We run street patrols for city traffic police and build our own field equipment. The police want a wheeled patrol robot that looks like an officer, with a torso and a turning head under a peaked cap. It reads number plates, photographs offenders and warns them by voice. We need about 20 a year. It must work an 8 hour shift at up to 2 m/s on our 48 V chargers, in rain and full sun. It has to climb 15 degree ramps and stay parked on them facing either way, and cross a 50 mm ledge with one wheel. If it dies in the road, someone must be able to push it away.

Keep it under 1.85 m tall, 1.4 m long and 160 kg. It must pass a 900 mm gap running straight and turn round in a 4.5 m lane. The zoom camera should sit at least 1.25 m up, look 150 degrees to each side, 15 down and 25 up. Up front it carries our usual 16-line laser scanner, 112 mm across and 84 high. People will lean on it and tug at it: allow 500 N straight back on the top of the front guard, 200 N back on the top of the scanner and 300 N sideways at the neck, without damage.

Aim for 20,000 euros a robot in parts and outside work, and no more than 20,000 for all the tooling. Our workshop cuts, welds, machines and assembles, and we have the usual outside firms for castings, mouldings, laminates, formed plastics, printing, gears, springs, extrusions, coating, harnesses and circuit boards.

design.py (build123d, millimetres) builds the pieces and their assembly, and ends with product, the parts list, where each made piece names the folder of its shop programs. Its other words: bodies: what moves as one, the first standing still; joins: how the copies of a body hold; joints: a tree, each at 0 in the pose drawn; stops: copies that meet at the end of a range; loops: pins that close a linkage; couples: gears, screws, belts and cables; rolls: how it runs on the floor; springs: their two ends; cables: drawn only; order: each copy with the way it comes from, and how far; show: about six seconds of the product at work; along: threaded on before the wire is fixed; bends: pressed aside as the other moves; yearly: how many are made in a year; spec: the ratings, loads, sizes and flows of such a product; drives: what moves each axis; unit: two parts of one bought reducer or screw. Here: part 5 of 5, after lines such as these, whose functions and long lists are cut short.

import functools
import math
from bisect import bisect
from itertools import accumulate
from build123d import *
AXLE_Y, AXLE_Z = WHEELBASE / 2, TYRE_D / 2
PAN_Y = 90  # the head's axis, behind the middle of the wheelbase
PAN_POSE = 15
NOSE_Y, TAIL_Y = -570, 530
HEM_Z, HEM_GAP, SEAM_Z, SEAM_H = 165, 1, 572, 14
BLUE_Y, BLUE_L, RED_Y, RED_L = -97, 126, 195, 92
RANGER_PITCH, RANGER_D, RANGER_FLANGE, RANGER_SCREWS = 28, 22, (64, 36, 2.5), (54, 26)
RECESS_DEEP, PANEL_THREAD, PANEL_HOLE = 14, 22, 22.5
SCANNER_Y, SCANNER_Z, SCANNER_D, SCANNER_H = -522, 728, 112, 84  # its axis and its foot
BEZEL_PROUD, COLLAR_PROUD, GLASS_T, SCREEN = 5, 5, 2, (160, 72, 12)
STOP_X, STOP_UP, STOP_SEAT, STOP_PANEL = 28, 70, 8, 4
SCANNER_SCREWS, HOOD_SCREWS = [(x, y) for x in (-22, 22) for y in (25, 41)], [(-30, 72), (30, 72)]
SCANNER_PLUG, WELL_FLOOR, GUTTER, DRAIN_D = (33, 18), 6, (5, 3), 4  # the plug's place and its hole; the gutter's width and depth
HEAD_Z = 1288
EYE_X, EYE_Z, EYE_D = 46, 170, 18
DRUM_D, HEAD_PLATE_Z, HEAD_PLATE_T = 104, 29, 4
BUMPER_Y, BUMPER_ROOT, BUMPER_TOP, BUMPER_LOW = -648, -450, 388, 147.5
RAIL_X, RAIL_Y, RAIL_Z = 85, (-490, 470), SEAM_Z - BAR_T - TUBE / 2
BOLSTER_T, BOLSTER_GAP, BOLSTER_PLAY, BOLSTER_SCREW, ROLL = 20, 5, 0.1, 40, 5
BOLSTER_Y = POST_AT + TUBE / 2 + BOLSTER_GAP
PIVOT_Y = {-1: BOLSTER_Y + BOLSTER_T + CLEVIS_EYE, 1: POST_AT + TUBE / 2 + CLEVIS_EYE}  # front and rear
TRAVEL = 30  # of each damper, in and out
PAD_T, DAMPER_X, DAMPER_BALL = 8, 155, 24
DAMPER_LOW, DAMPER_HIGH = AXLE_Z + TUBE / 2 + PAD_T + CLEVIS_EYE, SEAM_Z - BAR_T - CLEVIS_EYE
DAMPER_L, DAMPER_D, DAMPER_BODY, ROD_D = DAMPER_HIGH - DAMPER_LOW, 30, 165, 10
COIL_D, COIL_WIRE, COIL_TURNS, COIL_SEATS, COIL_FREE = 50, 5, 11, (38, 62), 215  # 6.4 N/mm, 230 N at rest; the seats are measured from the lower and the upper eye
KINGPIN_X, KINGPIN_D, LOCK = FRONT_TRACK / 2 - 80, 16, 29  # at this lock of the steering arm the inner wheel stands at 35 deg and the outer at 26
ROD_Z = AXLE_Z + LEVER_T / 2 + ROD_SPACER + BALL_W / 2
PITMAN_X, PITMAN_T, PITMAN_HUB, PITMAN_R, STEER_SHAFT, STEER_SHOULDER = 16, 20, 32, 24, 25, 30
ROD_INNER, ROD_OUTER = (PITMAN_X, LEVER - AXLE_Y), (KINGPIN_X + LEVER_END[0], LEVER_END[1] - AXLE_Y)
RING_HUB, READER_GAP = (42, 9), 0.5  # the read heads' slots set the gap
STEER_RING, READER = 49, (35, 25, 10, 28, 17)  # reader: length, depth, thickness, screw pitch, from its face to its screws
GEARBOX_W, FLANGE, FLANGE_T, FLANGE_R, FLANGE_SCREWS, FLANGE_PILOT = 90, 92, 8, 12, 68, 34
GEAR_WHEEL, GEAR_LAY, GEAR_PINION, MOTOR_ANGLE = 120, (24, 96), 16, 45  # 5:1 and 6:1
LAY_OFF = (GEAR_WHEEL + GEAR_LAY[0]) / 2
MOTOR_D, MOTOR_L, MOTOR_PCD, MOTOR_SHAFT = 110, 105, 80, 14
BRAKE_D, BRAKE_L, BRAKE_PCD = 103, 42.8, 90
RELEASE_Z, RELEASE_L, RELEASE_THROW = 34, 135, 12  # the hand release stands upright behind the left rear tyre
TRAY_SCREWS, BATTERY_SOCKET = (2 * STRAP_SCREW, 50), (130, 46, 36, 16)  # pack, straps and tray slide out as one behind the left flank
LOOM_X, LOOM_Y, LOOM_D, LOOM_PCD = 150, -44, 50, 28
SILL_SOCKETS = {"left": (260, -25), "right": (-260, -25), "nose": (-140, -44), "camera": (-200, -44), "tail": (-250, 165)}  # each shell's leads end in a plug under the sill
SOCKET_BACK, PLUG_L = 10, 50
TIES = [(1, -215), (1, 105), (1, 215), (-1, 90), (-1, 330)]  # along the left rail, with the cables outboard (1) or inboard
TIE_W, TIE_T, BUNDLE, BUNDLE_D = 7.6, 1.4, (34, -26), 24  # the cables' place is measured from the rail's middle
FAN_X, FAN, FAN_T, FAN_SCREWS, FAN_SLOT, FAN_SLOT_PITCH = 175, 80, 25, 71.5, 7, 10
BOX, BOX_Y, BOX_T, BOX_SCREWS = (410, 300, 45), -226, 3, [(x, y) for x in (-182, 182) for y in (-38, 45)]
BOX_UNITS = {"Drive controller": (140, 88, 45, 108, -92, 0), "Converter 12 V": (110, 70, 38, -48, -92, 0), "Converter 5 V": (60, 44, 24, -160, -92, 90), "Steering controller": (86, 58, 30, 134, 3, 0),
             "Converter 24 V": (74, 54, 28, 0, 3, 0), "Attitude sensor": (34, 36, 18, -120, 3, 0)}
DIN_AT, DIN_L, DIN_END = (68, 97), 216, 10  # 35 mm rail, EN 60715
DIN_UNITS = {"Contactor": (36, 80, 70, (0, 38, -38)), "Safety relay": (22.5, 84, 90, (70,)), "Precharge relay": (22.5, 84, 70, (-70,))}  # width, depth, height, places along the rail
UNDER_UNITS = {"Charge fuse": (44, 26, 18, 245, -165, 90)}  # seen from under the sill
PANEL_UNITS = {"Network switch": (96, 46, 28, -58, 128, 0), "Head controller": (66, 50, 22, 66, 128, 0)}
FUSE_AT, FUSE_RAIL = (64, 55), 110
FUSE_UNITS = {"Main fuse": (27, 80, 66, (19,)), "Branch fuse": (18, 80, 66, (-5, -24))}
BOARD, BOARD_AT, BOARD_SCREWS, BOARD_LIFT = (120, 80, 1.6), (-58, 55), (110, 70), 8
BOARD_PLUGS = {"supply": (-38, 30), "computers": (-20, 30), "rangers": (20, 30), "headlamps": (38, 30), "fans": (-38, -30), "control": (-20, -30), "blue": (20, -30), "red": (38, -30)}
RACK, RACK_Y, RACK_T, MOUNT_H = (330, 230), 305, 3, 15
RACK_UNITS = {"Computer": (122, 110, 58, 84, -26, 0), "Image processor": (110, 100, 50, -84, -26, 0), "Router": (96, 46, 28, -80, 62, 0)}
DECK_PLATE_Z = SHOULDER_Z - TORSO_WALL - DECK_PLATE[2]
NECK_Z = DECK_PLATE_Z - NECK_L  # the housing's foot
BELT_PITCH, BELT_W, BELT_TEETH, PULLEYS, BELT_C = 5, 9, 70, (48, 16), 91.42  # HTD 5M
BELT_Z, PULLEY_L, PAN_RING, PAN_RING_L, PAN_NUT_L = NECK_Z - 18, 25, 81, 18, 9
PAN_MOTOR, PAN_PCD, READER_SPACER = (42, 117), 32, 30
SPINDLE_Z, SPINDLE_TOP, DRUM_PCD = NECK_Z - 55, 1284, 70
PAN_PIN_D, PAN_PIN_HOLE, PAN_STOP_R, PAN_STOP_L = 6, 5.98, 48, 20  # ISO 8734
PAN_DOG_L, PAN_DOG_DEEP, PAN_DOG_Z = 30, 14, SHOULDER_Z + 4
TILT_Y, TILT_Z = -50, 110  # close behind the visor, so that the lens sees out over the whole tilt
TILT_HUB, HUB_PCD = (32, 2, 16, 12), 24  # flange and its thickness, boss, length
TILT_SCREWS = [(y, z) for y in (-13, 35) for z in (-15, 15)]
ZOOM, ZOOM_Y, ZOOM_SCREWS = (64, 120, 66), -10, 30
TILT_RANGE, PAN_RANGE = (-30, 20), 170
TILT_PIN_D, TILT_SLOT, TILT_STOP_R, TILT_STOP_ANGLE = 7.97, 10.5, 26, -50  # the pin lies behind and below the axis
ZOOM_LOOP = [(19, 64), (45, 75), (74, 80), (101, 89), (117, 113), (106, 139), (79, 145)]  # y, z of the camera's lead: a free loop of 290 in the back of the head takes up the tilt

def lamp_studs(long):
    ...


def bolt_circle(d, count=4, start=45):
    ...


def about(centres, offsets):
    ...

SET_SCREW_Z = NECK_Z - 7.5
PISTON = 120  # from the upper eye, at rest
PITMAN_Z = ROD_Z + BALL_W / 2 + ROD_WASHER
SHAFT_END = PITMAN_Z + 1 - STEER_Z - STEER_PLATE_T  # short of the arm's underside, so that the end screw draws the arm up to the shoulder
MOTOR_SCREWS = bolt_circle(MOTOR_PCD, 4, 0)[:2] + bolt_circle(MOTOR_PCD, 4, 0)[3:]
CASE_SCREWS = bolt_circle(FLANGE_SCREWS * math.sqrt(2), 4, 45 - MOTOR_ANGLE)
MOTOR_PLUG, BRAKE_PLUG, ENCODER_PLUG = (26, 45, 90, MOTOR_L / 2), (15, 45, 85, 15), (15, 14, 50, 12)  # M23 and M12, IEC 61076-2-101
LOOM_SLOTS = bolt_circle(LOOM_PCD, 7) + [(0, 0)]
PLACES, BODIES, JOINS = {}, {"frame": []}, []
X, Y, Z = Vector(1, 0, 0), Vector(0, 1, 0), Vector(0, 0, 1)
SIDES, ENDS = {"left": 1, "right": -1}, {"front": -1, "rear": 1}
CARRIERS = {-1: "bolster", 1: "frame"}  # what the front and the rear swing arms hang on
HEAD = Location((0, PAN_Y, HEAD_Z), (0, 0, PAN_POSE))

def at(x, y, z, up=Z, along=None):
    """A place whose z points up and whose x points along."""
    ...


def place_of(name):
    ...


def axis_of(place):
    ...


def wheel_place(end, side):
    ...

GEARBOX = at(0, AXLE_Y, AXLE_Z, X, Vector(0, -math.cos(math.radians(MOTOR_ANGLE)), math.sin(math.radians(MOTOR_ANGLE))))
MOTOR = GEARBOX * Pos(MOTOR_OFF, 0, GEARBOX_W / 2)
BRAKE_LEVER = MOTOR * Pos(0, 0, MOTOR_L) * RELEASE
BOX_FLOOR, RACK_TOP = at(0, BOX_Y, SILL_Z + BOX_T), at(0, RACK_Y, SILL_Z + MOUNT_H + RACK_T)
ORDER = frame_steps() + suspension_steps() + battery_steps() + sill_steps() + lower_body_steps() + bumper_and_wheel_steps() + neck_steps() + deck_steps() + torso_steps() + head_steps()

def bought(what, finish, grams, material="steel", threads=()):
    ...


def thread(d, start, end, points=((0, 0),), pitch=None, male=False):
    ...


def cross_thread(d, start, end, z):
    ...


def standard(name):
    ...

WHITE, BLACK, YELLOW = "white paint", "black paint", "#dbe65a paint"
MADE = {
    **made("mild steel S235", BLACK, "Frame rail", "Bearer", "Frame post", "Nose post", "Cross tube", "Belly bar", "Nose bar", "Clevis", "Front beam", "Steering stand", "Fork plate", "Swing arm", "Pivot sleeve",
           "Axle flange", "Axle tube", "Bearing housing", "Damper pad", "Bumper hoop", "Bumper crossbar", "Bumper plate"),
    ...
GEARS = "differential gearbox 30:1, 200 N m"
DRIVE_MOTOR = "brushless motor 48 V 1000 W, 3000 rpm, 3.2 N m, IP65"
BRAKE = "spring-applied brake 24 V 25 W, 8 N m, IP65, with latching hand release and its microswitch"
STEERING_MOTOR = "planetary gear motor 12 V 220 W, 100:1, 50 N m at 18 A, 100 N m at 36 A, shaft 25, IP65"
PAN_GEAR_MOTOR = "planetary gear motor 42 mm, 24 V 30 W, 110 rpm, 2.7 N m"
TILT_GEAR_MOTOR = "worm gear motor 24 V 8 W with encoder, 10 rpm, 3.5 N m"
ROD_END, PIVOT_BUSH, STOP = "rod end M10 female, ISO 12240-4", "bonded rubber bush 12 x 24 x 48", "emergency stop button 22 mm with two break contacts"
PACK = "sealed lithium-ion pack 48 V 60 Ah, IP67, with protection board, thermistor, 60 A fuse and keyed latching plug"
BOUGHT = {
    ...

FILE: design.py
    "Steering shaft": bought(STEERING_MOTOR, "steel", 420, threads=thread(8, SHAFT_END, SHAFT_END + 19)),
    "Steering encoder ring": bought("magnetic encoder ring 49 mm on a hub, 30 bore", "blackened steel", 70, threads=cross_thread(4, RING_HUB[0] / 2, STEER_SHOULDER / 2, RING_HUB[1] / 2)),
    "Pan encoder ring": bought("magnetic encoder ring 81 mm on a hub, 40 bore", "blackened steel", 110),
    "Encoder reader": bought("absolute magnetic read head, 12 bit, 5 V, IP67", "black plastic", 15, "plastic"),
    "Gearbox case": bought(GEARS, "aluminium", 2300, "aluminium", thread(8, GEARBOX_W / 2, GEARBOX_W / 2 - 14, CASE_SCREWS) + thread(8, -GEARBOX_W / 2, 14 - GEARBOX_W / 2, CASE_SCREWS)),
    "Left side gear": bought(GEARS, "steel", 1300), "Right side gear": bought(GEARS, "steel", 200), "Layshaft": bought(GEARS, "steel", 700), "Input pinion": bought(GEARS, "steel", 60),
    "Drive motor": bought(DRIVE_MOTOR, BLACK, 2800, "aluminium", thread(6, 0, 12, MOTOR_SCREWS) + thread(5, MOTOR_L, MOTOR_L - 10, bolt_circle(BRAKE_PCD, 3, 0))), "Drive rotor": bought(DRIVE_MOTOR, "steel", 1200),
    "Brake": bought(BRAKE, "zinc steel", 1250, threads=thread(3, BRAKE_L, BRAKE_L - 8, [(0, -24), (0, 24)])), "Brake disc": bought(BRAKE, "steel", 150), "Brake lever": bought(BRAKE, "blackened steel", 110),
    "Motor encoder": bought("incremental encoder 1024 pulses, 5 V, hollow shaft 8, IP65", "black plastic", 80, "plastic"),
    "Battery": bought(PACK, "#2b3f6b plastic", 18000, "plastic"), "Battery plug": bought(PACK, "black plastic", 60, "plastic"),
    "Power grommet": bought("split membrane grommet for eight cables, for a 50 mm hole in a 4 mm panel", "black rubber", 12, "rubber EPDM"),
    "Panel socket": bought("keyed circular panel connector, 19 poles, 5 A, IP67", "black plastic", 20, "plastic", thread(PANEL_THREAD, 0, -SOCKET_BACK, pitch=1.5, male=True) + thread(20, 3, 15, pitch=1, male=True)),
    "Cable plug": bought("keyed circular cable connector, 19 poles, 5 A, IP67", "black plastic", 25, "plastic", thread(20, 3, 16, pitch=1)),
    "Fan filter": bought("filter cassette 80 x 80 with mat and clip-on grille", "black plastic", 20, "plastic"),
    "Charge fuse": bought("sealed fuse holder with fuse 15 A, 80 V DC, IP67", "black plastic", 45, "plastic"),
    "Precharge relay": bought("precharge relay 48 V with resistor 47 ohm 25 W and ready contact, coil 24 V", "grey plastic", 120, "plastic"),
    "Reset key": bought("key switch 22 mm, spring return, one make contact, IP65", "black plastic", 60, "plastic", thread(PANEL_THREAD, 0, -12, pitch=1.5, male=True)),
    "Tube plug": bought("ribbed plug for tube 25 x 2", "black rubber", 4, "TPE"),
    "Fan": bought("fan 80 x 25, 12 V 2 W", "black plastic", 85, "plastic"), "Speaker": bought("waterproof loudspeaker 66 mm, 8 ohm 10 W", "black plastic", 190),
    "Mounting rail": bought(f"top-hat rail 35 x 7.5, EN 60715, {DIN_L} long", "zinc steel", 50), "Fuse rail": bought(f"top-hat rail 35 x 7.5, EN 60715, {FUSE_RAIL} long", "zinc steel", 37),
    "Branch fuse": bought("rail fuse holder with fuse 10 x 38, 16 A, 80 V DC", "white plastic", 60, "plastic"),
    "Cable tie": {**bought("cable tie 7.6 x 300", "black plastic", 4, "PA6"), "flexible": True}, "Battery pad": bought("adhesive foam strip 300 x 28 x 6", "black rubber", 7, "foam"),
    "Hatch seal": bought("adhesive EPDM foam tape 6 x 2, cut to length", "black rubber", 3, "foam"),
    "Main fuse": bought("rail fuse holder with fuse 14 x 51, 40 A, 80 V DC", "white plastic", 110, "plastic"), "Contactor": bought("rail contactor 63 A DC with mirror contact, coil 24 V", "grey plastic", 240, "plastic"),
    "Safety relay": bought("two-channel safety relay 24 V with monitored reset, feedback loop and signal output", "yellow plastic", 170, "plastic"),
    "Drive controller": bought("brushless motor controller 48 V, 30 A, 70 A peak, with brake output and inhibit input, CAN", "aluminium", 620, "aluminium"),
    "Steering controller": bought("DC motor controller 12 V, 20 A, 50 A peak, CAN", "aluminium", 160, "aluminium"),
    "Head controller": bought("two-axis DC motor controller 24 V, 2 x 3 A, CAN", "aluminium", 90, "aluminium"),
    "Converter 12 V": bought("DC converter 48 to 12 V, 50 A", "aluminium", 520, "aluminium"), "Converter 24 V": bought("DC converter 48 to 24 V, 6 A", "aluminium", 200, "aluminium"),
    "Converter 5 V": bought("DC converter 48 to 5 V, 5 A", "aluminium", 90, "aluminium"), "Attitude sensor": bought("attitude sensor, nine axes, 5 V", "#c05a1e paint", 40, "aluminium"),
    "Computer": bought("fanless computer 12 V 45 W with CAN, watchdog contact and audio amplifier", "black anodised aluminium", 950, "aluminium"),
    "Image processor": bought("image processor 12 V 25 W", "black anodised aluminium", 650, "aluminium"),
    "Network switch": bought("gigabit switch, eight ports that feed 12 V, 4 W", "dark grey paint", 160), "Router": bought("4G and Wi-Fi router with satellite receiver, 12 V 6 W", "dark grey paint", 220),
    "Rubber mount": bought("rubber mount 15 x 15, M4 male and female", "black rubber", 7, "rubber NR", thread(4, 0, -10, male=True) + thread(4, MOUNT_H, MOUNT_H - 6)),
    "Ranger": bought("twin ultrasonic ranger 12 V 0.3 W, CAN, IP67", "white plastic", 35, "plastic"),
    "Blue lamp": bought("LED flasher 12 V 3 W, blue, on two M4 studs, IP67", "#2a56d8 plastic", 70, "plastic", thread(4, 0, -12, lamp_studs(BLUE_L), male=True)),
    "Red lamp": bought("LED flasher 12 V 2 W, red, on two M4 studs, IP67", "#d42a22 plastic", 50, "plastic", thread(4, 0, -12, lamp_studs(RED_L), male=True)),
    "Headlamp": bought("LED spot lamp 12 V 6 W, M22 stem, smoked lens", "#26282c plastic", 90, "aluminium", thread(PANEL_THREAD, 0, -16, pitch=1.5, male=True)),
    "Panel nut M22": bought("thin panel nut M22x1.5", "brass", 6, "brass", thread(PANEL_THREAD, 0, 3, pitch=1.5)),
    "Drop camera": bought("depth camera 5 V 2 W, USB", "#14181e plastic", 45, "plastic"),
    "Isolator": bought("two-pole battery isolator switch 100 A, 60 V DC", "#c0281e plastic", 120, "plastic", thread(PANEL_THREAD, 0, -16, pitch=1.5, male=True)),
    "Charge socket": bought("charging socket 15 A with pilot contacts and cap, IP67", "black plastic", 40, "plastic", thread(PANEL_THREAD, 0, -16, pitch=1.5, male=True)),
    "Stop button": bought(STOP, "#c0281e plastic", 35, "plastic", thread(PANEL_THREAD, 0, -12, pitch=1.5, male=True)), "Stop contacts": bought(STOP, "black plastic", 30, "plastic"),
    "Seam strip": bought("edge profile 15.5 x 17, cut to length", "black rubber", 520, "rubber EPDM"),
    "Antenna": bought("satellite antenna puck, 5 V", "#e8d53a plastic", 70, "plastic"), "Antenna pad": bought("adhesive foam ring 56 x 13 x 2", "black rubber", 1, "foam"),
    "Scanner": bought("16-line laser scanner 12 V 9 W, Ethernet", "#171c48 plastic", 870, "aluminium", thread(5, 0, 12, SCANNER_SCREWS)),
    "Display": bought("display 7 inch, 12 V 4 W", "black plastic", 160, "plastic"), "Collar camera": bought("twin network camera with microphone, 12 V 4 W", "black plastic", 110, "plastic"),
    "Face camera": bought("network camera 12 V 1.5 W", "#3a3c40 plastic", 25, "plastic"),
    "Zoom camera": bought("zoom network camera, 20 times, 12 V 6 W", "black plastic", 380, "aluminium", thread(4, -ZOOM[2] / 2, 7 - ZOOM[2] / 2, [(0, -ZOOM_SCREWS / 2), (0, ZOOM_SCREWS / 2)])),
    "Pan motor": bought(PAN_GEAR_MOTOR, "steel", 520, threads=thread(4, 0, 8, bolt_circle(PAN_PCD))), "Pan motor shaft": bought(PAN_GEAR_MOTOR, "steel", 15),
    "Tilt motor": bought(TILT_GEAR_MOTOR, "steel", 340, threads=thread(4, 0, -6, TILT_SCREWS)), "Tilt motor shaft": bought(TILT_GEAR_MOTOR, "steel", 20),
    "Small pulley": bought("timing pulley HTD 5M, 16 teeth, 8 bore", "aluminium", 20, "aluminium", cross_thread(4, 10, 3, SET_SCREW_Z - BELT_Z)),
    "Large pulley": bought("timing pulley HTD 5M, 48 teeth, 40 bore", "aluminium", 130, "aluminium", cross_thread(4, 26, 19, SET_SCREW_Z - BELT_Z)),
    "Pan belt": bought("timing belt HTD 350-5M-9", "black rubber", 12, "rubber CR"),
    "Spindle nut": bought("bearing lock nut KMK 8 with locking screw, M40x1.5", "steel", 85, threads=thread(40, 0, PAN_NUT_L, pitch=1.5)),
    "Pan stop pin": bought(f"hardened dowel pin {PAN_PIN_D} m6 x {PAN_STOP_L}, steel, ISO 8734", "ground steel", 4.4, "hardened steel, 60 HRC"),
    "Pan dog pin": bought(f"hardened dowel pin {PAN_PIN_D} m6 x {PAN_DOG_L}, steel, ISO 8734", "ground steel", 6.7, "hardened steel, 60 HRC"),
    "V-ring": bought("V-ring seal VA 70", "black rubber", 8, "rubber NBR"),
    "Tilt bush": bought("flanged plain bush 8 x 10 x 5.5, flange 15", "#d8c88a plastic", 1, "plastic"),
    "Tilt hub": bought("flange coupling, 8 bore, flange 32", "zinc steel", 22, threads=cross_thread(4, TILT_HUB[2] / 2, 3, TILT_HUB[3] - 4)),
    "Ear magnet": {"bought": "MAGNET 8x6"},
    "Tilt pin": bought("shoulder screw ISO 7379, 8 x 20, M6", "blackened steel", 15, threads=thread(6, -20, -31, male=True)),
}


def hinge(name, on, place, axis, limits=None, moves=None, **more):
    return {"name": name, "type": "hinge", "on": on, "moves": moves or name, "at": list(place), "axis": list(axis), **({"range": list(limits)} if limits else {}), **more}


def swing(way, travel):
    """How far an axle rises, in degrees about its pivot, while its dampers close by travel."""
    low, high = (math.hypot(AXLE_Y - PIVOT_Y[way], z - AXLE_Z) for z in (DAMPER_LOW, DAMPER_HIGH))
    corner = lambda long: math.degrees(math.acos((low ** 2 + high ** 2 - long ** 2) / (2 * low * high)))
    return round(corner(DAMPER_L) - corner(DAMPER_L - travel), 2)


JOINTS, LOOPS, SPRINGS = [hinge("front roll", "frame", (0, -BOLSTER_Y - BOLSTER_T / 2, AXLE_Z), Y, (-ROLL, ROLL), "bolster")], [], []
STOPS = [{"joint": "front roll", "at": -s * ROLL, "between": ["Bolster-1", f"Roll stop-{k + 1}"]} for k, s in enumerate(SIDES.values())]
for end, way in ENDS.items():
    JOINTS.append(hinge(f"{end} swing", CARRIERS[way], (0, way * PIVOT_Y[way], AXLE_Z), X * way, (swing(way, -TRAVEL), swing(way, TRAVEL)), f"{end} axle"))
    for side, s in SIDES.items():
        name, x, y, number = f"{side} {end} damper", s * DAMPER_X, way * AXLE_Y, len(SPRINGS) + 1
        ball = {"type": "ball"} if way < 0 else {}  # the rear dampers move in one plane
        JOINTS.append({**hinge(name, "frame", (x, y, DAMPER_HIGH), Z if ball else X), **ball})
        JOINTS.append({**hinge(name + " rod", name, (x, y, DAMPER_HIGH - PISTON), Z, (-TRAVEL, TRAVEL)), "type": "slide"})
        LOOPS.append({"between": [name + " rod", f"{end} axle"], "at": [x, y, DAMPER_LOW], "axis": list(X), **ball})
        SPRINGS.append({"copy": f"Damper spring-{number}", "from": [name, [x, y, DAMPER_HIGH - COIL_SEATS[1]]], "to": [name + " rod", [x, y, DAMPER_LOW + COIL_SEATS[0]]]})
    STOPS += [{"joint": f"{end} swing", "at": swing(way, travel), "between": [f"Damper rod-{number}", f"Damper body-{number}"]} for travel in (-TRAVEL, TRAVEL)]
JOINTS.append(hinge("steering", "front axle", (0, -AXLE_Y, PITMAN_Z), Z, (-LOCK, LOCK), "steering arm"))
for side, s in SIDES.items():
    JOINTS.append(hinge(f"{side} kingpin", "front axle", (s * KINGPIN_X, -AXLE_Y, AXLE_Z), Z, moves=f"{side} knuckle"))
    JOINTS.append(hinge(f"{side} tie rod", "steering arm", (s * ROD_INNER[0], ROD_INNER[1], ROD_Z), Z))  # ball ends, but the linkage moves in one plane
    LOOPS.append({"between": [f"{side} tie rod", f"{side} knuckle"], "at": [s * ROD_OUTER[0], ROD_OUTER[1], ROD_Z], "axis": list(Z)})
    JOINTS += [hinge(f"{side} {end} wheel", carrier, wheel_place(end, side).position, X) for end, carrier in (("front", f"{side} knuckle"), ("rear", "rear axle"))]
JOINTS += [hinge("layshaft", "rear axle", (GEARBOX * Pos(LAY_OFF, 0, 0)).position, X), hinge("drive rotor", "rear axle", MOTOR.position, X),
           hinge("brake release", "rear axle", BRAKE_LEVER.position, Y, (0, RELEASE_THROW), holds_by=["Brake lever-1", "Brake-1"]),
           hinge("pan", "frame", (0, PAN_Y, DECK_PLATE_Z), Z, (-PAN_RANGE - PAN_POSE, PAN_RANGE - PAN_POSE), "head"), hinge("pan pulley", "frame", (0, PAN_Y + BELT_C, NECK_Z), Z),
           hinge("tilt", "head", (HEAD * Pos(0, TILT_Y, TILT_Z)).position, Plane(HEAD).x_dir, TILT_RANGE, "camera")]
PAN_STOP = round(180 - math.degrees(math.asin(PAN_PIN_D / PAN_STOP_R)), 1)
STOPS += [{"joint": "pan", "at": way * PAN_STOP - PAN_POSE, "between": ["Pan dog pin-1", "Pan stop pin-1"]} for way in (-1, 1)]
TILT_OVERRUN = round(math.degrees((TILT_SLOT - TILT_PIN_D) / 2 / TILT_STOP_R), 1)
STOPS += [{"joint": "tilt", "at": end + way * TILT_OVERRUN, "between": ["Tilt pin-2", "Yoke-1"]} for way, end in zip((-1, 1), TILT_RANGE)]


# ================================================================ cables
def terminal(unit, across=0.0):
    """A place on a cased unit's terminal block; across runs from -1 to 1."""
    long, wide, high = {**BOX_UNITS, **RACK_UNITS, **PANEL_UNITS, **UNDER_UNITS}[unit][:3]
    return PLACES[unit][0] * Pos(across * (long / 2 - 10), wide / 2 - 8, high + 8)


def clamp(name, end, across=0):
    """The front or lower (-1), or the rear or upper (1) terminal of a unit on a rail."""
    _, deep, high, _ = {**DIN_UNITS, **FUSE_UNITS}[name.rpartition("-")[0]]
    return place_of(name) * Pos(across, end * (deep / 2 - 8), high - 20)


def board(plug):
    """The mouth of a socket on the lamp board."""
    return PLACES["Lamp board"][0] * Pos(*BOARD_PLUGS[plug], BOARD[2] + (7 if plug == "control" else 10))


def from_panel(place, out=34):
    """A terminal of the service panel, and the way from it down through the waist."""
    x, y, z = place.position
    return [place, (x, y + out, z - out), (0.8 * x, y + 0.6 * out, 805)]

def lead(name, x, y, z, out=-Z):
    """Where a lead leaves a copy, in the copy's own coordinates, and the body that carries it."""
    return next(body for body, names in BODIES.items() if name in names), place_of(name) * at(x, y, z, out)


def in_head(*points):
    return [("head", tuple((HEAD * Pos(*p)).position)) for p in points]


def loom(slot, way=-1):
    """Down (or up) through the sill's grommet."""
    x, y = about([(LOOM_X, LOOM_Y)], LOOM_SLOTS)[slot]
    return [(x, y, SEAM_Z + z) for z in (45, 14, -14, -35)][::-way]


def connector(name, half, x=0, y=0):
    """Where a lead leaves the "Panel socket" or the "Cable plug" of a shell or of the head."""
    copy = f"{half}-{[*SILL_SOCKETS, 'head'].index(name) + 1}"
    return lead(copy, x, y, PLUG_L, Z) if half == "Cable plug" else lead(copy, x, y, -SOCKET_BACK)


def tied(tie, across, up):
    """Through a cable tie, away from the grommet."""
    side, y = TIES[tie]
    return [(RAIL_X + side * BUNDLE[0] + across, y + math.copysign(1, y) * along, RAIL_Z + BUNDLE[1] + up) for along in (-24, 0, 12)]


def spindle(slot):
    """A loop under the waist plate, and 450 of free length in which the cable twists with the head."""
    x, y = bolt_circle(14, 4)[slot]
    return [(3 * x, PAN_Y + 65 + 3 * y, 755), (3 * x, PAN_Y + 3 * y, 810), (3 * x, PAN_Y + 3 * y, 900), (x, PAN_Y + y, SPINDLE_Z - 10), plug("head", 0.6 * x, -0.6 * y)]


def cable(d, finish, start, *rest):
    """From one terminal to another, by way of points on the frame or (body, point); with no points it is one arch."""
    (first_body, a), (last_body, b) = (end if isinstance(end, tuple) else ("frame", end) for end in (start, rest[-1]))
    way = [p if isinstance(p[0], str) else ("frame", p) for p in rest[:-1]]
    if not way:
        span, out = b.position - a.position, axis_of(a)
        way = [("frame", a.position + span / 2 + out * (abs(span.dot(out)) / 2 + min(0.45 * span.length, 30 + 0.12 * span.length + 2 * d)))]
    points = [a.position, *(Vector(*p) for _, p in way), b.position]
    headings = [axis_of(a), *(((q - p).normalized() + (r - q).normalized()).normalized() for p, q, r in zip(points, points[1:], points[2:])), -axis_of(b)]
    bodies = [first_body, *(body for body, _ in way), last_body]
    return {"d": d, "finish": finish, "through": [[body, [round(v, 1) for v in p], [round(v, 3) for v in h]] for body, p, h in zip(bodies, points, headings)]}


RED, DARK, GREY, BLUE, ORANGE, GREEN = "red rubber", "black rubber", "grey rubber", "blue rubber", "orange rubber", "green rubber"
pack = lambda x, y: lead("Battery plug-1", x, y, BATTERY_SOCKET[3], Z)
socket = lambda name, x=0, y=0: connector(name, "Panel socket", x, y)
plug = lambda name, x=0, y=0: connector(name, "Cable plug", x, y)
ranger = lambda number, side: lead(f"Ranger-{number}", side * RANGER_PITCH / 2, 0, -18)
lamp = lambda name, x: lead(name, x, 0, -16)
port = lambda number: terminal("Network switch", (number - 4.5) / 3.5)
# Rail  Source                                  Feeds
# 48 V  pack (60 A fuse), isolator, 40 A fuse   by Contactor-1 and Contactor-3 in series the drive controller (21 A rated, 45 A for seconds); by Branch fuse-1 (16 A) the three converters
#       charge socket (15 A)                    the pack, by the isolator's second pole and the 15 A charge fuse
# 24 V  converter, limited to 6 A               the safety relay; by its contacts the contactors' coils, the precharge relay, the head controller and the drive controller's brake output
# 12 V  converter, limited to 50 A              by Contactor-2 the steering controller (18 A, 36 A peak); by Branch fuse-2 (16 A) the lamp board
#       lamp board                              by its 15 A fuse computers, switch, cameras, scanner and display (9 A); by its 5 A fuse lamps, fans and rangers (2.3 A)
#  5 V  converter, limited to 5 A               the attitude sensor and the head controller's logic; each controller feeds its own encoders
# The stop button opens both channels of the safety relay, and the computer's watchdog contact lies in series with it: the contactors drop, the head's motors lose their supply and the brake sets; the computers stay on.
# Only the reset key starts the drives again, and only if the mirror contacts of all three contactors have closed; the relay's signal output tells the computer.
# On a start the precharge relay bridges Contactor-3 with 47 ohm (1.2 A at most), and closes it once the drive controller's capacitors stand at 95%.
# The drive controller is inhibited while the charger's plug bridges the socket's pilot contacts, and while the brake is released by hand.
# Drive motor, its encoder and the brake hang on the drive controller, steering motor and read head on the steering controller, pan motor, its read head and tilt motor on the head controller.
# The tilt motor's encoder only counts: on each start the head controller lowers the camera onto its stop, slowly and with 1 N m, and counts from there.
# The computer commands the controllers and reads attitude sensor and rangers over CAN, and switches lamps and fans through the lamp board's control plug.
# The charger stands outside, so no mains comes aboard; the pack's minus is bonded to the sill at one point.
CABLES = [
    cable(8, RED, pack(-14, 8), (100, 10, 445), (60, 24, 490), *tied(3, -5, -3), *tied(4, -5, -3), (10, 385, 490), (-52, 420, 425), lead("Isolator-1", 5, 0, -45)),  # 10 mm2
    cable(8, RED, *from_panel(clamp("Main fuse-1", 1), 40), (20, 175, 740), (130, 130, 700), (155, 10, 670), *loom(0), (135, -25, 492), (80, -5, 490), (52, 30, 510), *tied(3, 0, 6), *tied(4, 0, 6), (10, 385, 505), (-56, 415, 435), lead("Isolator-1", -5, 0, -45)),
    cable(8, DARK, pack(14, -8), (150, -25, 460), *loom(1, 1), (170, -120, 700), (165, -230, 690), terminal("Drive controller", 0.75)),
    cable(5, RED, pack(14, 10), (175, 50, 440), (232, 140, 480), terminal("Charge fuse", 0.8)),  # 4 mm2, on the protection board's charge port
    cable(5, RED, terminal("Charge fuse", -0.8), (215, 190, 500), (130, 190, 488), (70, 215, 492), *tied(4, 6, 2), (15, 390, 498), (-50, 425, 440), lead("Isolator-1", 0, 6, -45)),
    cable(5, RED, lead("Isolator-1", 0, -6, -45), (-45, 455, 396), (45, 465, 398), lead("Charge socket-1", 5, 0, -30)),
    cable(5, DARK, pack(0, 10), (115, 12, 445), (70, 26, 490), *tied(3, 5, -3), *tied(4, 5, -4), (58, 390, 485), (72, 440, 420), lead("Charge socket-1", -5, 0, -30)),
    cable(3, GREY, lead("Charge socket-1", 0, 6, -30), (50, 470, 440), (-60, 470, 480), (-200, 440, 515), (-232, 300, 510), (-244, 200, 492), plug("tail", 4)),  # pilot
    cable(3, GREY, socket("tail", 4), (-215, 120, 660), (-130, -20, 700), (40, -230, 712), terminal("Drive controller", -1.05)),
    cable(8, RED, *from_panel(clamp("Main fuse-1", -1, -4)), (0, 90, 730), (45, -40, 700), clamp("Contactor-1", 1)),
    cable(8, RED, clamp("Contactor-1", -1), clamp("Contactor-3", 1)),
    cable(8, RED, clamp("Contactor-3", -1), terminal("Drive controller", 0.4)),
    cable(3, RED, clamp("Contactor-3", 1, -8), clamp("Precharge relay-1", 1, -6)),
    cable(3, RED, clamp("Contactor-3", -1, -8), clamp("Precharge relay-1", -1, -6)),
    cable(5, RED, clamp("Main fuse-1", -1, 8), clamp("Branch fuse-1", -1)),  # 4 mm2
    cable(5, RED, *from_panel(clamp("Branch fuse-1", 1)), (-20, 90, 735), (-10, -200, 700), terminal("Converter 12 V", 0.9)),
    cable(5, DARK, terminal("Drive controller", 1), terminal("Converter 12 V", 0.6)),
    cable(5, GREEN, terminal("Converter 12 V", 0.75), (-100, -268, 690), (-176, -264, 640), BOX_FLOOR * Pos(*BOX_SCREWS[0], 5)),
    cable(5, GREY, terminal("Converter 12 V", 0.3), terminal("Converter 24 V", 0.9)),  # two cores, or more for signals, like all grey ones
    cable(5, GREY, terminal("Converter 12 V", 0.1), terminal("Converter 5 V", -0.8)),
    cable(7, RED, terminal("Converter 12 V", -0.3), (20, -200, 700), (100, -115, 690), clamp("Contactor-2", 1)),
    cable(7, RED, clamp("Contactor-2", -1, -8), terminal("Steering controller", 0.9)),
    cable(7, DARK, terminal("Converter 12 V", -0.6), terminal("Steering controller", 0.5)),
    cable(7, RED, *from_panel(clamp("Branch fuse-2", -1)), (-35, 90, 720), (-70, -200, 690), terminal("Converter 12 V", -0.8)),
    cable(5, RED, clamp("Branch fuse-2", 1), board("supply") * Pos(-2.5, 0, 0)),
    cable(5, DARK, *from_panel(board("supply") * Pos(2.5, 0, 0)), (25, 90, 715), (-75, -200, 680), terminal("Converter 12 V", -1)),
    cable(4, GREY, terminal("Converter 24 V", 0.3), clamp("Safety relay-1", -1, -6)),
    cable(3, GREY, clamp("Safety relay-1", 1, -6), clamp("Contactor-1", 1, 12)),
    cable(3, GREY, clamp("Safety relay-1", 1), (140, -129, 690), clamp("Contactor-2", -1, 10)),
    cable(4, GREY, clamp("Safety relay-1", -1, 6), terminal("Drive controller", 0.2)),
    cable(4, GREY, *from_panel(terminal("Head controller", 1), 62), (10, 90, 760), (110, -110, 715), clamp("Safety relay-1", -1)),
    cable(3, GREY, clamp("Safety relay-1", 1, -3), clamp("Precharge relay-1", 1, 4)),
    cable(3, GREY, clamp("Precharge relay-1", -1, 4), clamp("Contactor-3", -1, 14)),
    cable(5, ORANGE, clamp("Safety relay-1", 1, 6), (100, -40, 730), (30, 90, 770), (10, 240, 830), (STOP_X, 262, 1020), lead("Stop contacts-1", 0, 0, -47)),  # two channels
    cable(4, ORANGE, clamp("Safety relay-1", 1, 9), (105, -40, 738), (24, 90, 778), (0, 240, 830), (-STOP_X, 266, 1020), lead("Reset key-1", 0, 0, -42)),
    cable(2, ORANGE, clamp("Safety relay-1", -1, -9), clamp("Contactor-3", 1, 15)),  # the feedback loop
    cable(2, ORANGE, clamp("Contactor-3", -1, 9), clamp("Contactor-1", 1, -15)),
    cable(2, ORANGE, clamp("Contactor-1", -1, 15), clamp("Contactor-2", 1, -15)),
    cable(2, ORANGE, clamp("Contactor-2", -1, 15), clamp("Safety relay-1", 1, -9)),
    cable(4, GREY, clamp("Safety relay-1", -1, 9), (130, -110, 712), (50, 20, 715), (45, 150, 715), (75, 260, 715), terminal("Computer", -0.45)),  # watchdog and signal output
    cable(3, GREY, terminal("Converter 5 V", 0), terminal("Attitude sensor", -1)),
    cable(3, GREY, *from_panel(terminal("Head controller", 0.6), 62), (-45, 90, 745), (-130, -200, 690), terminal("Converter 5 V", 0.8)),
    # motors, brake and encoders
    cable(12, ORANGE, terminal("Drive controller", 0), (130, -200, 715), (150, -90, 700), *loom(7), (138, -5, 496), *tied(1, -4, 0), *tied(2, -4, 0), (114, 270, 478), (108, 236, 430), (100, 208, 385),
          lead("Drive motor-1", MOTOR_PLUG[2], 0, MOTOR_PLUG[3], X)),
    cable(5, GREY, terminal("Drive controller", -0.25), (120, -200, 705), (150, -90, 690), *loom(4), (145, -10, 505), *tied(1, 7, 4), *tied(2, 7, 4), (140, 268, 480), (156, 232, 425), (164, 216, 378),
          lead("Brake-1", BRAKE_PLUG[2], 0, BRAKE_PLUG[3], X)),
    cable(5, BLUE, terminal("Drive controller", -0.5), (110, -200, 700), (145, -90, 680), *loom(5), (150, -5, 498), *tied(1, 7, -4), *tied(2, 7, -4), (150, 265, 470), (190, 236, 405), (204, 238, 355),
          lead("Motor encoder-1", ENCODER_PLUG[2], 0, ENCODER_PLUG[3], X)),
    cable(9, ORANGE, terminal("Steering controller", 0), (135, -150, 700), (140, -75, 680), *loom(2), (128, -80, 500), *tied(0, -4, 0), (115, -246, 511), (115, -273, 474), (82, -276, 432), (32, -280, 436), (4, -308, 461), lead("Steering motor-1", 0, 47, 170, Y)),
    cable(4, BLUE, terminal("Steering controller", -0.5), (125, -150, 690), (142, -80, 665), *loom(3), (135, -90, 505), *tied(0, 7, 0), (100, -290, 470), (60, -370, 420), (50, -440, 347), (30, -464, 297),
          lead("Encoder reader-1", 0, READER[4] - READER[1], -5, -Y)),
    cable(5, GREY, terminal("Head controller", 0.2), (-62, 238, 1055), (-15, 240, 1195), lead("Pan motor-1", 0, PAN_MOTOR[0] / 2 - 1, PAN_MOTOR[1] - 10, Y)),
    cable(4, BLUE, terminal("Head controller", -1), (-44, 226, 1040), (-46, 195, 1062), (-46, 100, 1050), (-32, 10, 1056), (-8, -6, 1078), lead("Encoder reader-2", 0, READER[4] - READER[1], -5, -Y)),
    cable(5, GREY, *from_panel(terminal("Head controller", -0.2), 62), *spindle(3)),
    cable(5, GREY, socket("head", 5, 3), *in_head((22, 14, 60), (50, 48, 58), (77, 49, 68)), lead("Tilt motor-1", 96, 15, -16.5, Y)),
    # cameras, scanner and computers; the cameras' and the scanner's cables carry data and 12 V
    *[cable(5, BLUE, *from_panel(port(number), 44), *spindle(slot)) for number, slot in ((8, 1), (7, 0), (6, 2))],
    cable(5, BLUE, socket("head", -2, -6), *in_head(*[(0, y, z) for y, z in ZOOM_LOOP]), lead("Zoom camera-1", 0, ZOOM_Y + ZOOM[1] / 2, 0, Y)),
    cable(5, BLUE, socket("head", 4, -4), *in_head((16, 22, 66), (42, 32, 105), (EYE_X, 0, 165), (EYE_X, -70, 178)), lead("Face camera-1", 0, 0, -16)),
    cable(5, BLUE, socket("head", -5, 2), *in_head((-20, 14, 66), (-42, 30, 105), (-EYE_X, 0, 165), (-EYE_X, -70, 178)), lead("Face camera-2", 0, 0, -16)),
    cable(5, BLUE, port(5), (50, 234, 1040), (48, 200, 1064), (46, 100, 1050), (36, 10, 1075), (22, 0, 1140), lead("Collar camera-1", 0, 0, -18)),
    cable(6, BLUE, *from_panel(port(4), 44), (30, 90, 700), (0, -200, 715), (40, -380, 660), (60, -455, 622), (30, -484, 622), (0, -486, 670), lead("Scanner-1", 0, SCANNER_PLUG[0], 0)),
    cable(5, BLUE, *from_panel(port(1), 44), (50, 300, 720), terminal("Computer", -0.9)),
    cable(5, BLUE, *from_panel(port(2), 44), (-25, 295, 715), terminal("Image processor", 0.8)),
    cable(5, BLUE, *from_panel(port(3), 44), (-20, 345, 715), terminal("Router", 0.8)),
    cable(3, DARK, terminal("Router", 0.3), (-50, 300, 710), (-40, 90, 720), (-20, -200, 730), lead("Antenna-1", 0, 0, -22)),
    cable(6, DARK, terminal("Computer", -0.6), (40, 240, 740), (10, 90, 730), (0, -30, 800), (0, -75, 890), lead("Display-1", 0, 0, -SCREEN[2])),
    cable(7, GREY, *from_panel(board("computers")), (120, 300, 720), terminal("Computer", 0.9)),
    cable(5, GREY, board("computers"), (88, 236, 962), (102, 240, 1000), terminal("Network switch", -1.08)),
    cable(5, GREY, terminal("Computer", 0.7), terminal("Image processor", 0)),
    cable(5, GREY, terminal("Image processor", -0.6), terminal("Router", -0.2)),
    cable(4, BLUE, *from_panel(terminal("Head controller", -0.6), 62), (75, 305, 720), terminal("Computer", 0.5)),  # CAN, ended here and at the last ranger
    cable(4, BLUE, terminal("Computer", -0.3), (45, 230, 700), (20, 90, 680), (60, -200, 690), terminal("Drive controller", -0.9)),
    cable(4, BLUE, terminal("Drive controller", -0.7), terminal("Steering controller", -0.9)),
    cable(4, BLUE, terminal("Steering controller", -0.7), terminal("Attitude sensor", 1)),
    cable(4, BLUE, terminal("Attitude sensor", 0), (-150, -170, 665), (-235, -60, 640), socket("right", 5, 5)),
    cable(5, BLUE, *from_panel(board("control")), (76, 295, 720), terminal("Computer", -0.1)),
    cable(4, DARK, terminal("Computer", 0.1), (60, 230, 695), (45, 90, 675), (30, -200, 680), (90, -390, 665), (140, -425, 640), lead("Speaker-1", 0, 0, 33, Z)),
    cable(4, DARK, terminal("Computer", 0.3), (55, 230, 705), (-10, 90, 685), (-30, -200, 690), (-90, -390, 665), (-140, -425, 640), lead("Speaker-2", 0, 0, 33, Z)),
    cable(4, DARK, terminal("Image processor", 0.4), (-90, 230, 700), (-175, 0, 660), socket("camera")),
    cable(4, DARK, plug("camera"), (-165, -55, 478), (-100, -75, 480), (-35, -100, 505), (-10, -200, 545), (0, -400, 550), (0, -540, 526), (0, NOSE_Y, 521), lead("Drop camera-1", 0, 0, -15)),
    # lamps, rangers and fans
    cable(4, GREY, *from_panel(board("fans")), (-100, 190, 700), (-170, 162, 622), lead("Fan-2", 0, FAN / 2, 12, Y)),
    cable(4, GREY, *from_panel(board("fans")), (140, 180, 700), (172, 162, 622), lead("Fan-1", 0, FAN / 2, 12, Y)),
    cable(4, GREY, *from_panel(board("blue")), (-20, 70, 705), (-120, 0, 675), (-235, -20, 635), socket("right", -5)),
    cable(4, GREY, *from_panel(board("blue")), (140, 165, 715), (195, 40, 670), (240, -12, 635), socket("left", 5)),
    cable(4, GREY, *from_panel(board("red")), (-25, 70, 710), (-125, 10, 680), (-235, -10, 638), socket("right", 0, -5)),
    cable(4, GREY, *from_panel(board("red")), (135, 165, 722), (190, 40, 676), (236, -6, 638), socket("left", 0, -5)),
    cable(4, GREY, *from_panel(board("headlamps")), (-20, 70, 690), (-110, -25, 655), socket("nose", 5)),
    cable(4, GREY, *from_panel(board("rangers")), (-28, 70, 698), (-125, -5, 668), (-228, -22, 630), socket("right", 5, -2)),
    cable(4, BLUE, socket("right", 0, 5), socket("nose", -5)),  # 12 V and CAN run out and back through each plug
    cable(4, BLUE, socket("nose", 0, 5), (-100, -52, 640), (100, -20, 655), (225, -10, 630), socket("left", -5)),
    cable(4, BLUE, socket("left", 0, 5), (225, 20, 640), (130, 170, 650), (-130, 175, 650), (-225, 168, 628), socket("tail", -4)),
    *[cable(4, GREY, plug(side, 4 * s), (s * 278, -45, 498), (s * 298, -90, 520), lamp(f"Blue lamp-{k + 1}", 0)) for k, (side, s) in enumerate(SIDES.items())],
    *[cable(4, GREY, plug(side, 0, -4), (s * 268, 10, 496), (s * 282, 120, 505), (s * 280, 178, 524), lamp(f"Red lamp-{k + 1}", 0)) for k, (side, s) in enumerate(SIDES.items())],
    *[cable(4, BLUE, plug(side, 0, 4), (s * 260, -60, 496), (s * 275, -215, 515), ranger(k + 1, s)) for k, (side, s) in enumerate(SIDES.items())],
    cable(4, GREY, plug("nose", 4), (-112, -70, 492), (-45, -105, 500), (-25, -200, 542), (-20, -400, 548), (-40, -500, 490), (-100, -508, 455), lead("Headlamp-2", 0, 6, -26)),
    cable(4, GREY, lead("Headlamp-2", 0, -6, -26), (-80, -506, 420), (80, -506, 420), lead("Headlamp-1", 0, -6, -26)),
    cable(4, BLUE, plug("nose", -4), (-165, -85, 496), (-225, -290, 515), (-228, -420, 512), (-185, -510, 497), ranger(4, -1)),
    cable(4, BLUE, ranger(4, 1), (-105, -520, 492), (105, -520, 492), ranger(3, -1)),
    cable(4, BLUE, plug("tail", -4), (-250, 200, 496), (-240, 300, 505), (-205, 440, 505), (-140, 480, 500), ranger(6, 1)),
    cable(4, BLUE, ranger(5, 1), (60, 484, 500), (-60, 484, 500), ranger(6, -1)),
]

product = {
    "name": "Road patrol robot",
    "yearly": 20,
    "pieces": {name: MADE.get(name) or BOUGHT.get(name) or standard(name) for name in PLACES},
    "bodies": BODIES,
    "joins": JOINS,
    "joints": JOINTS,
    "loops": LOOPS,
    "stops": STOPS,
    "springs": SPRINGS,
    "bends": [[f"Bump stop-{k + 1}", f"Damper body-{k + 1}"] for k in range(len(SPRINGS))],
    "couples": [
        {"follows": "right rear wheel", "drive": "left rear wheel", "ratio": 1, "between": ["Right side gear-1", "Left side gear-1"], "unit": True},  # the differential lets the wheels differ in a bend
        {"follows": "layshaft", "drive": "left rear wheel", "ratio": -GEAR_WHEEL / GEAR_LAY[0], "between": ["Layshaft-1", "Left side gear-1"], "unit": True},
        {"follows": "drive rotor", "drive": "layshaft", "ratio": -GEAR_LAY[1] / GEAR_PINION, "between": ["Input pinion-1", "Layshaft-1"], "unit": True},
        {"follows": "pan pulley", "drive": "pan", "between": ["Small pulley-1", "Large pulley-1"], "belt": "Pan belt-1"},
    ],
    "drives": [
        {"joint": "left rear wheel", "by": ["Drive motor-1", "Drive rotor-1"], "rated": 86, "peak": 190, "speed": 590, "brake": True},  # one motor drives both rear wheels, and this is their sum
        {"joint": "steering", "by": ["Steering motor-1", "Steering shaft-1"], "rated": 35, "peak": 70, "speed": 45},
        {"joint": "pan", "by": ["Pan motor-1", "Pan motor shaft-1"], "rated": 7.5, "peak": 9, "speed": 60},  # the controller holds the peak to what the belt bears
        {"joint": "tilt", "by": ["Tilt motor-1", "Tilt motor shaft-1"], "rated": 3.5, "peak": 5, "speed": 30},
    ],
    "rolls": {"along": list(-Y), "wheels": [[f"{side} {end} wheel", f"Tyre-{2 * i + k + 1}"] for i, end in enumerate(ENDS) for k, side in enumerate(SIDES)], "driven_by": "left rear wheel"},
    "cables": CABLES,
    "order": ORDER,
    "show": [
        {"move": {"left rear wheel": 180, "pan": -PAN_POSE}, "seconds": 1.5},
        {"move": {"steering": 25, "pan": 70, "tilt": 12}, "seconds": 1.5},
        {"light": True, "seconds": 0.5},
        {"move": {"steering": -25, "pan": -110, "tilt": -20}, "seconds": 2},
        {"move": {"left rear wheel": 360, "steering": 0, "pan": 0, "tilt": 0}, "seconds": 1.5},
    ],
    "spec": {"grams": 131000, "volts": 48, "run_hours": 8,
             "loads": [{"on": "Bumper hoop-1", "newtons": 500, "way": list(Y), "at": [0, BUMPER_Y, BUMPER_TOP]},
                       {"on": "Scanner-1", "newtons": 200, "way": list(Y), "at": [0, SCANNER_Y - SCANNER_D / 2, SCANNER_Z + SCANNER_H]},
                       {"on": "Neck drum-1", "newtons": 300, "way": list(X), "at": [0, PAN_Y, HEAD_Z + HEAD_PLATE_Z]}]},
}
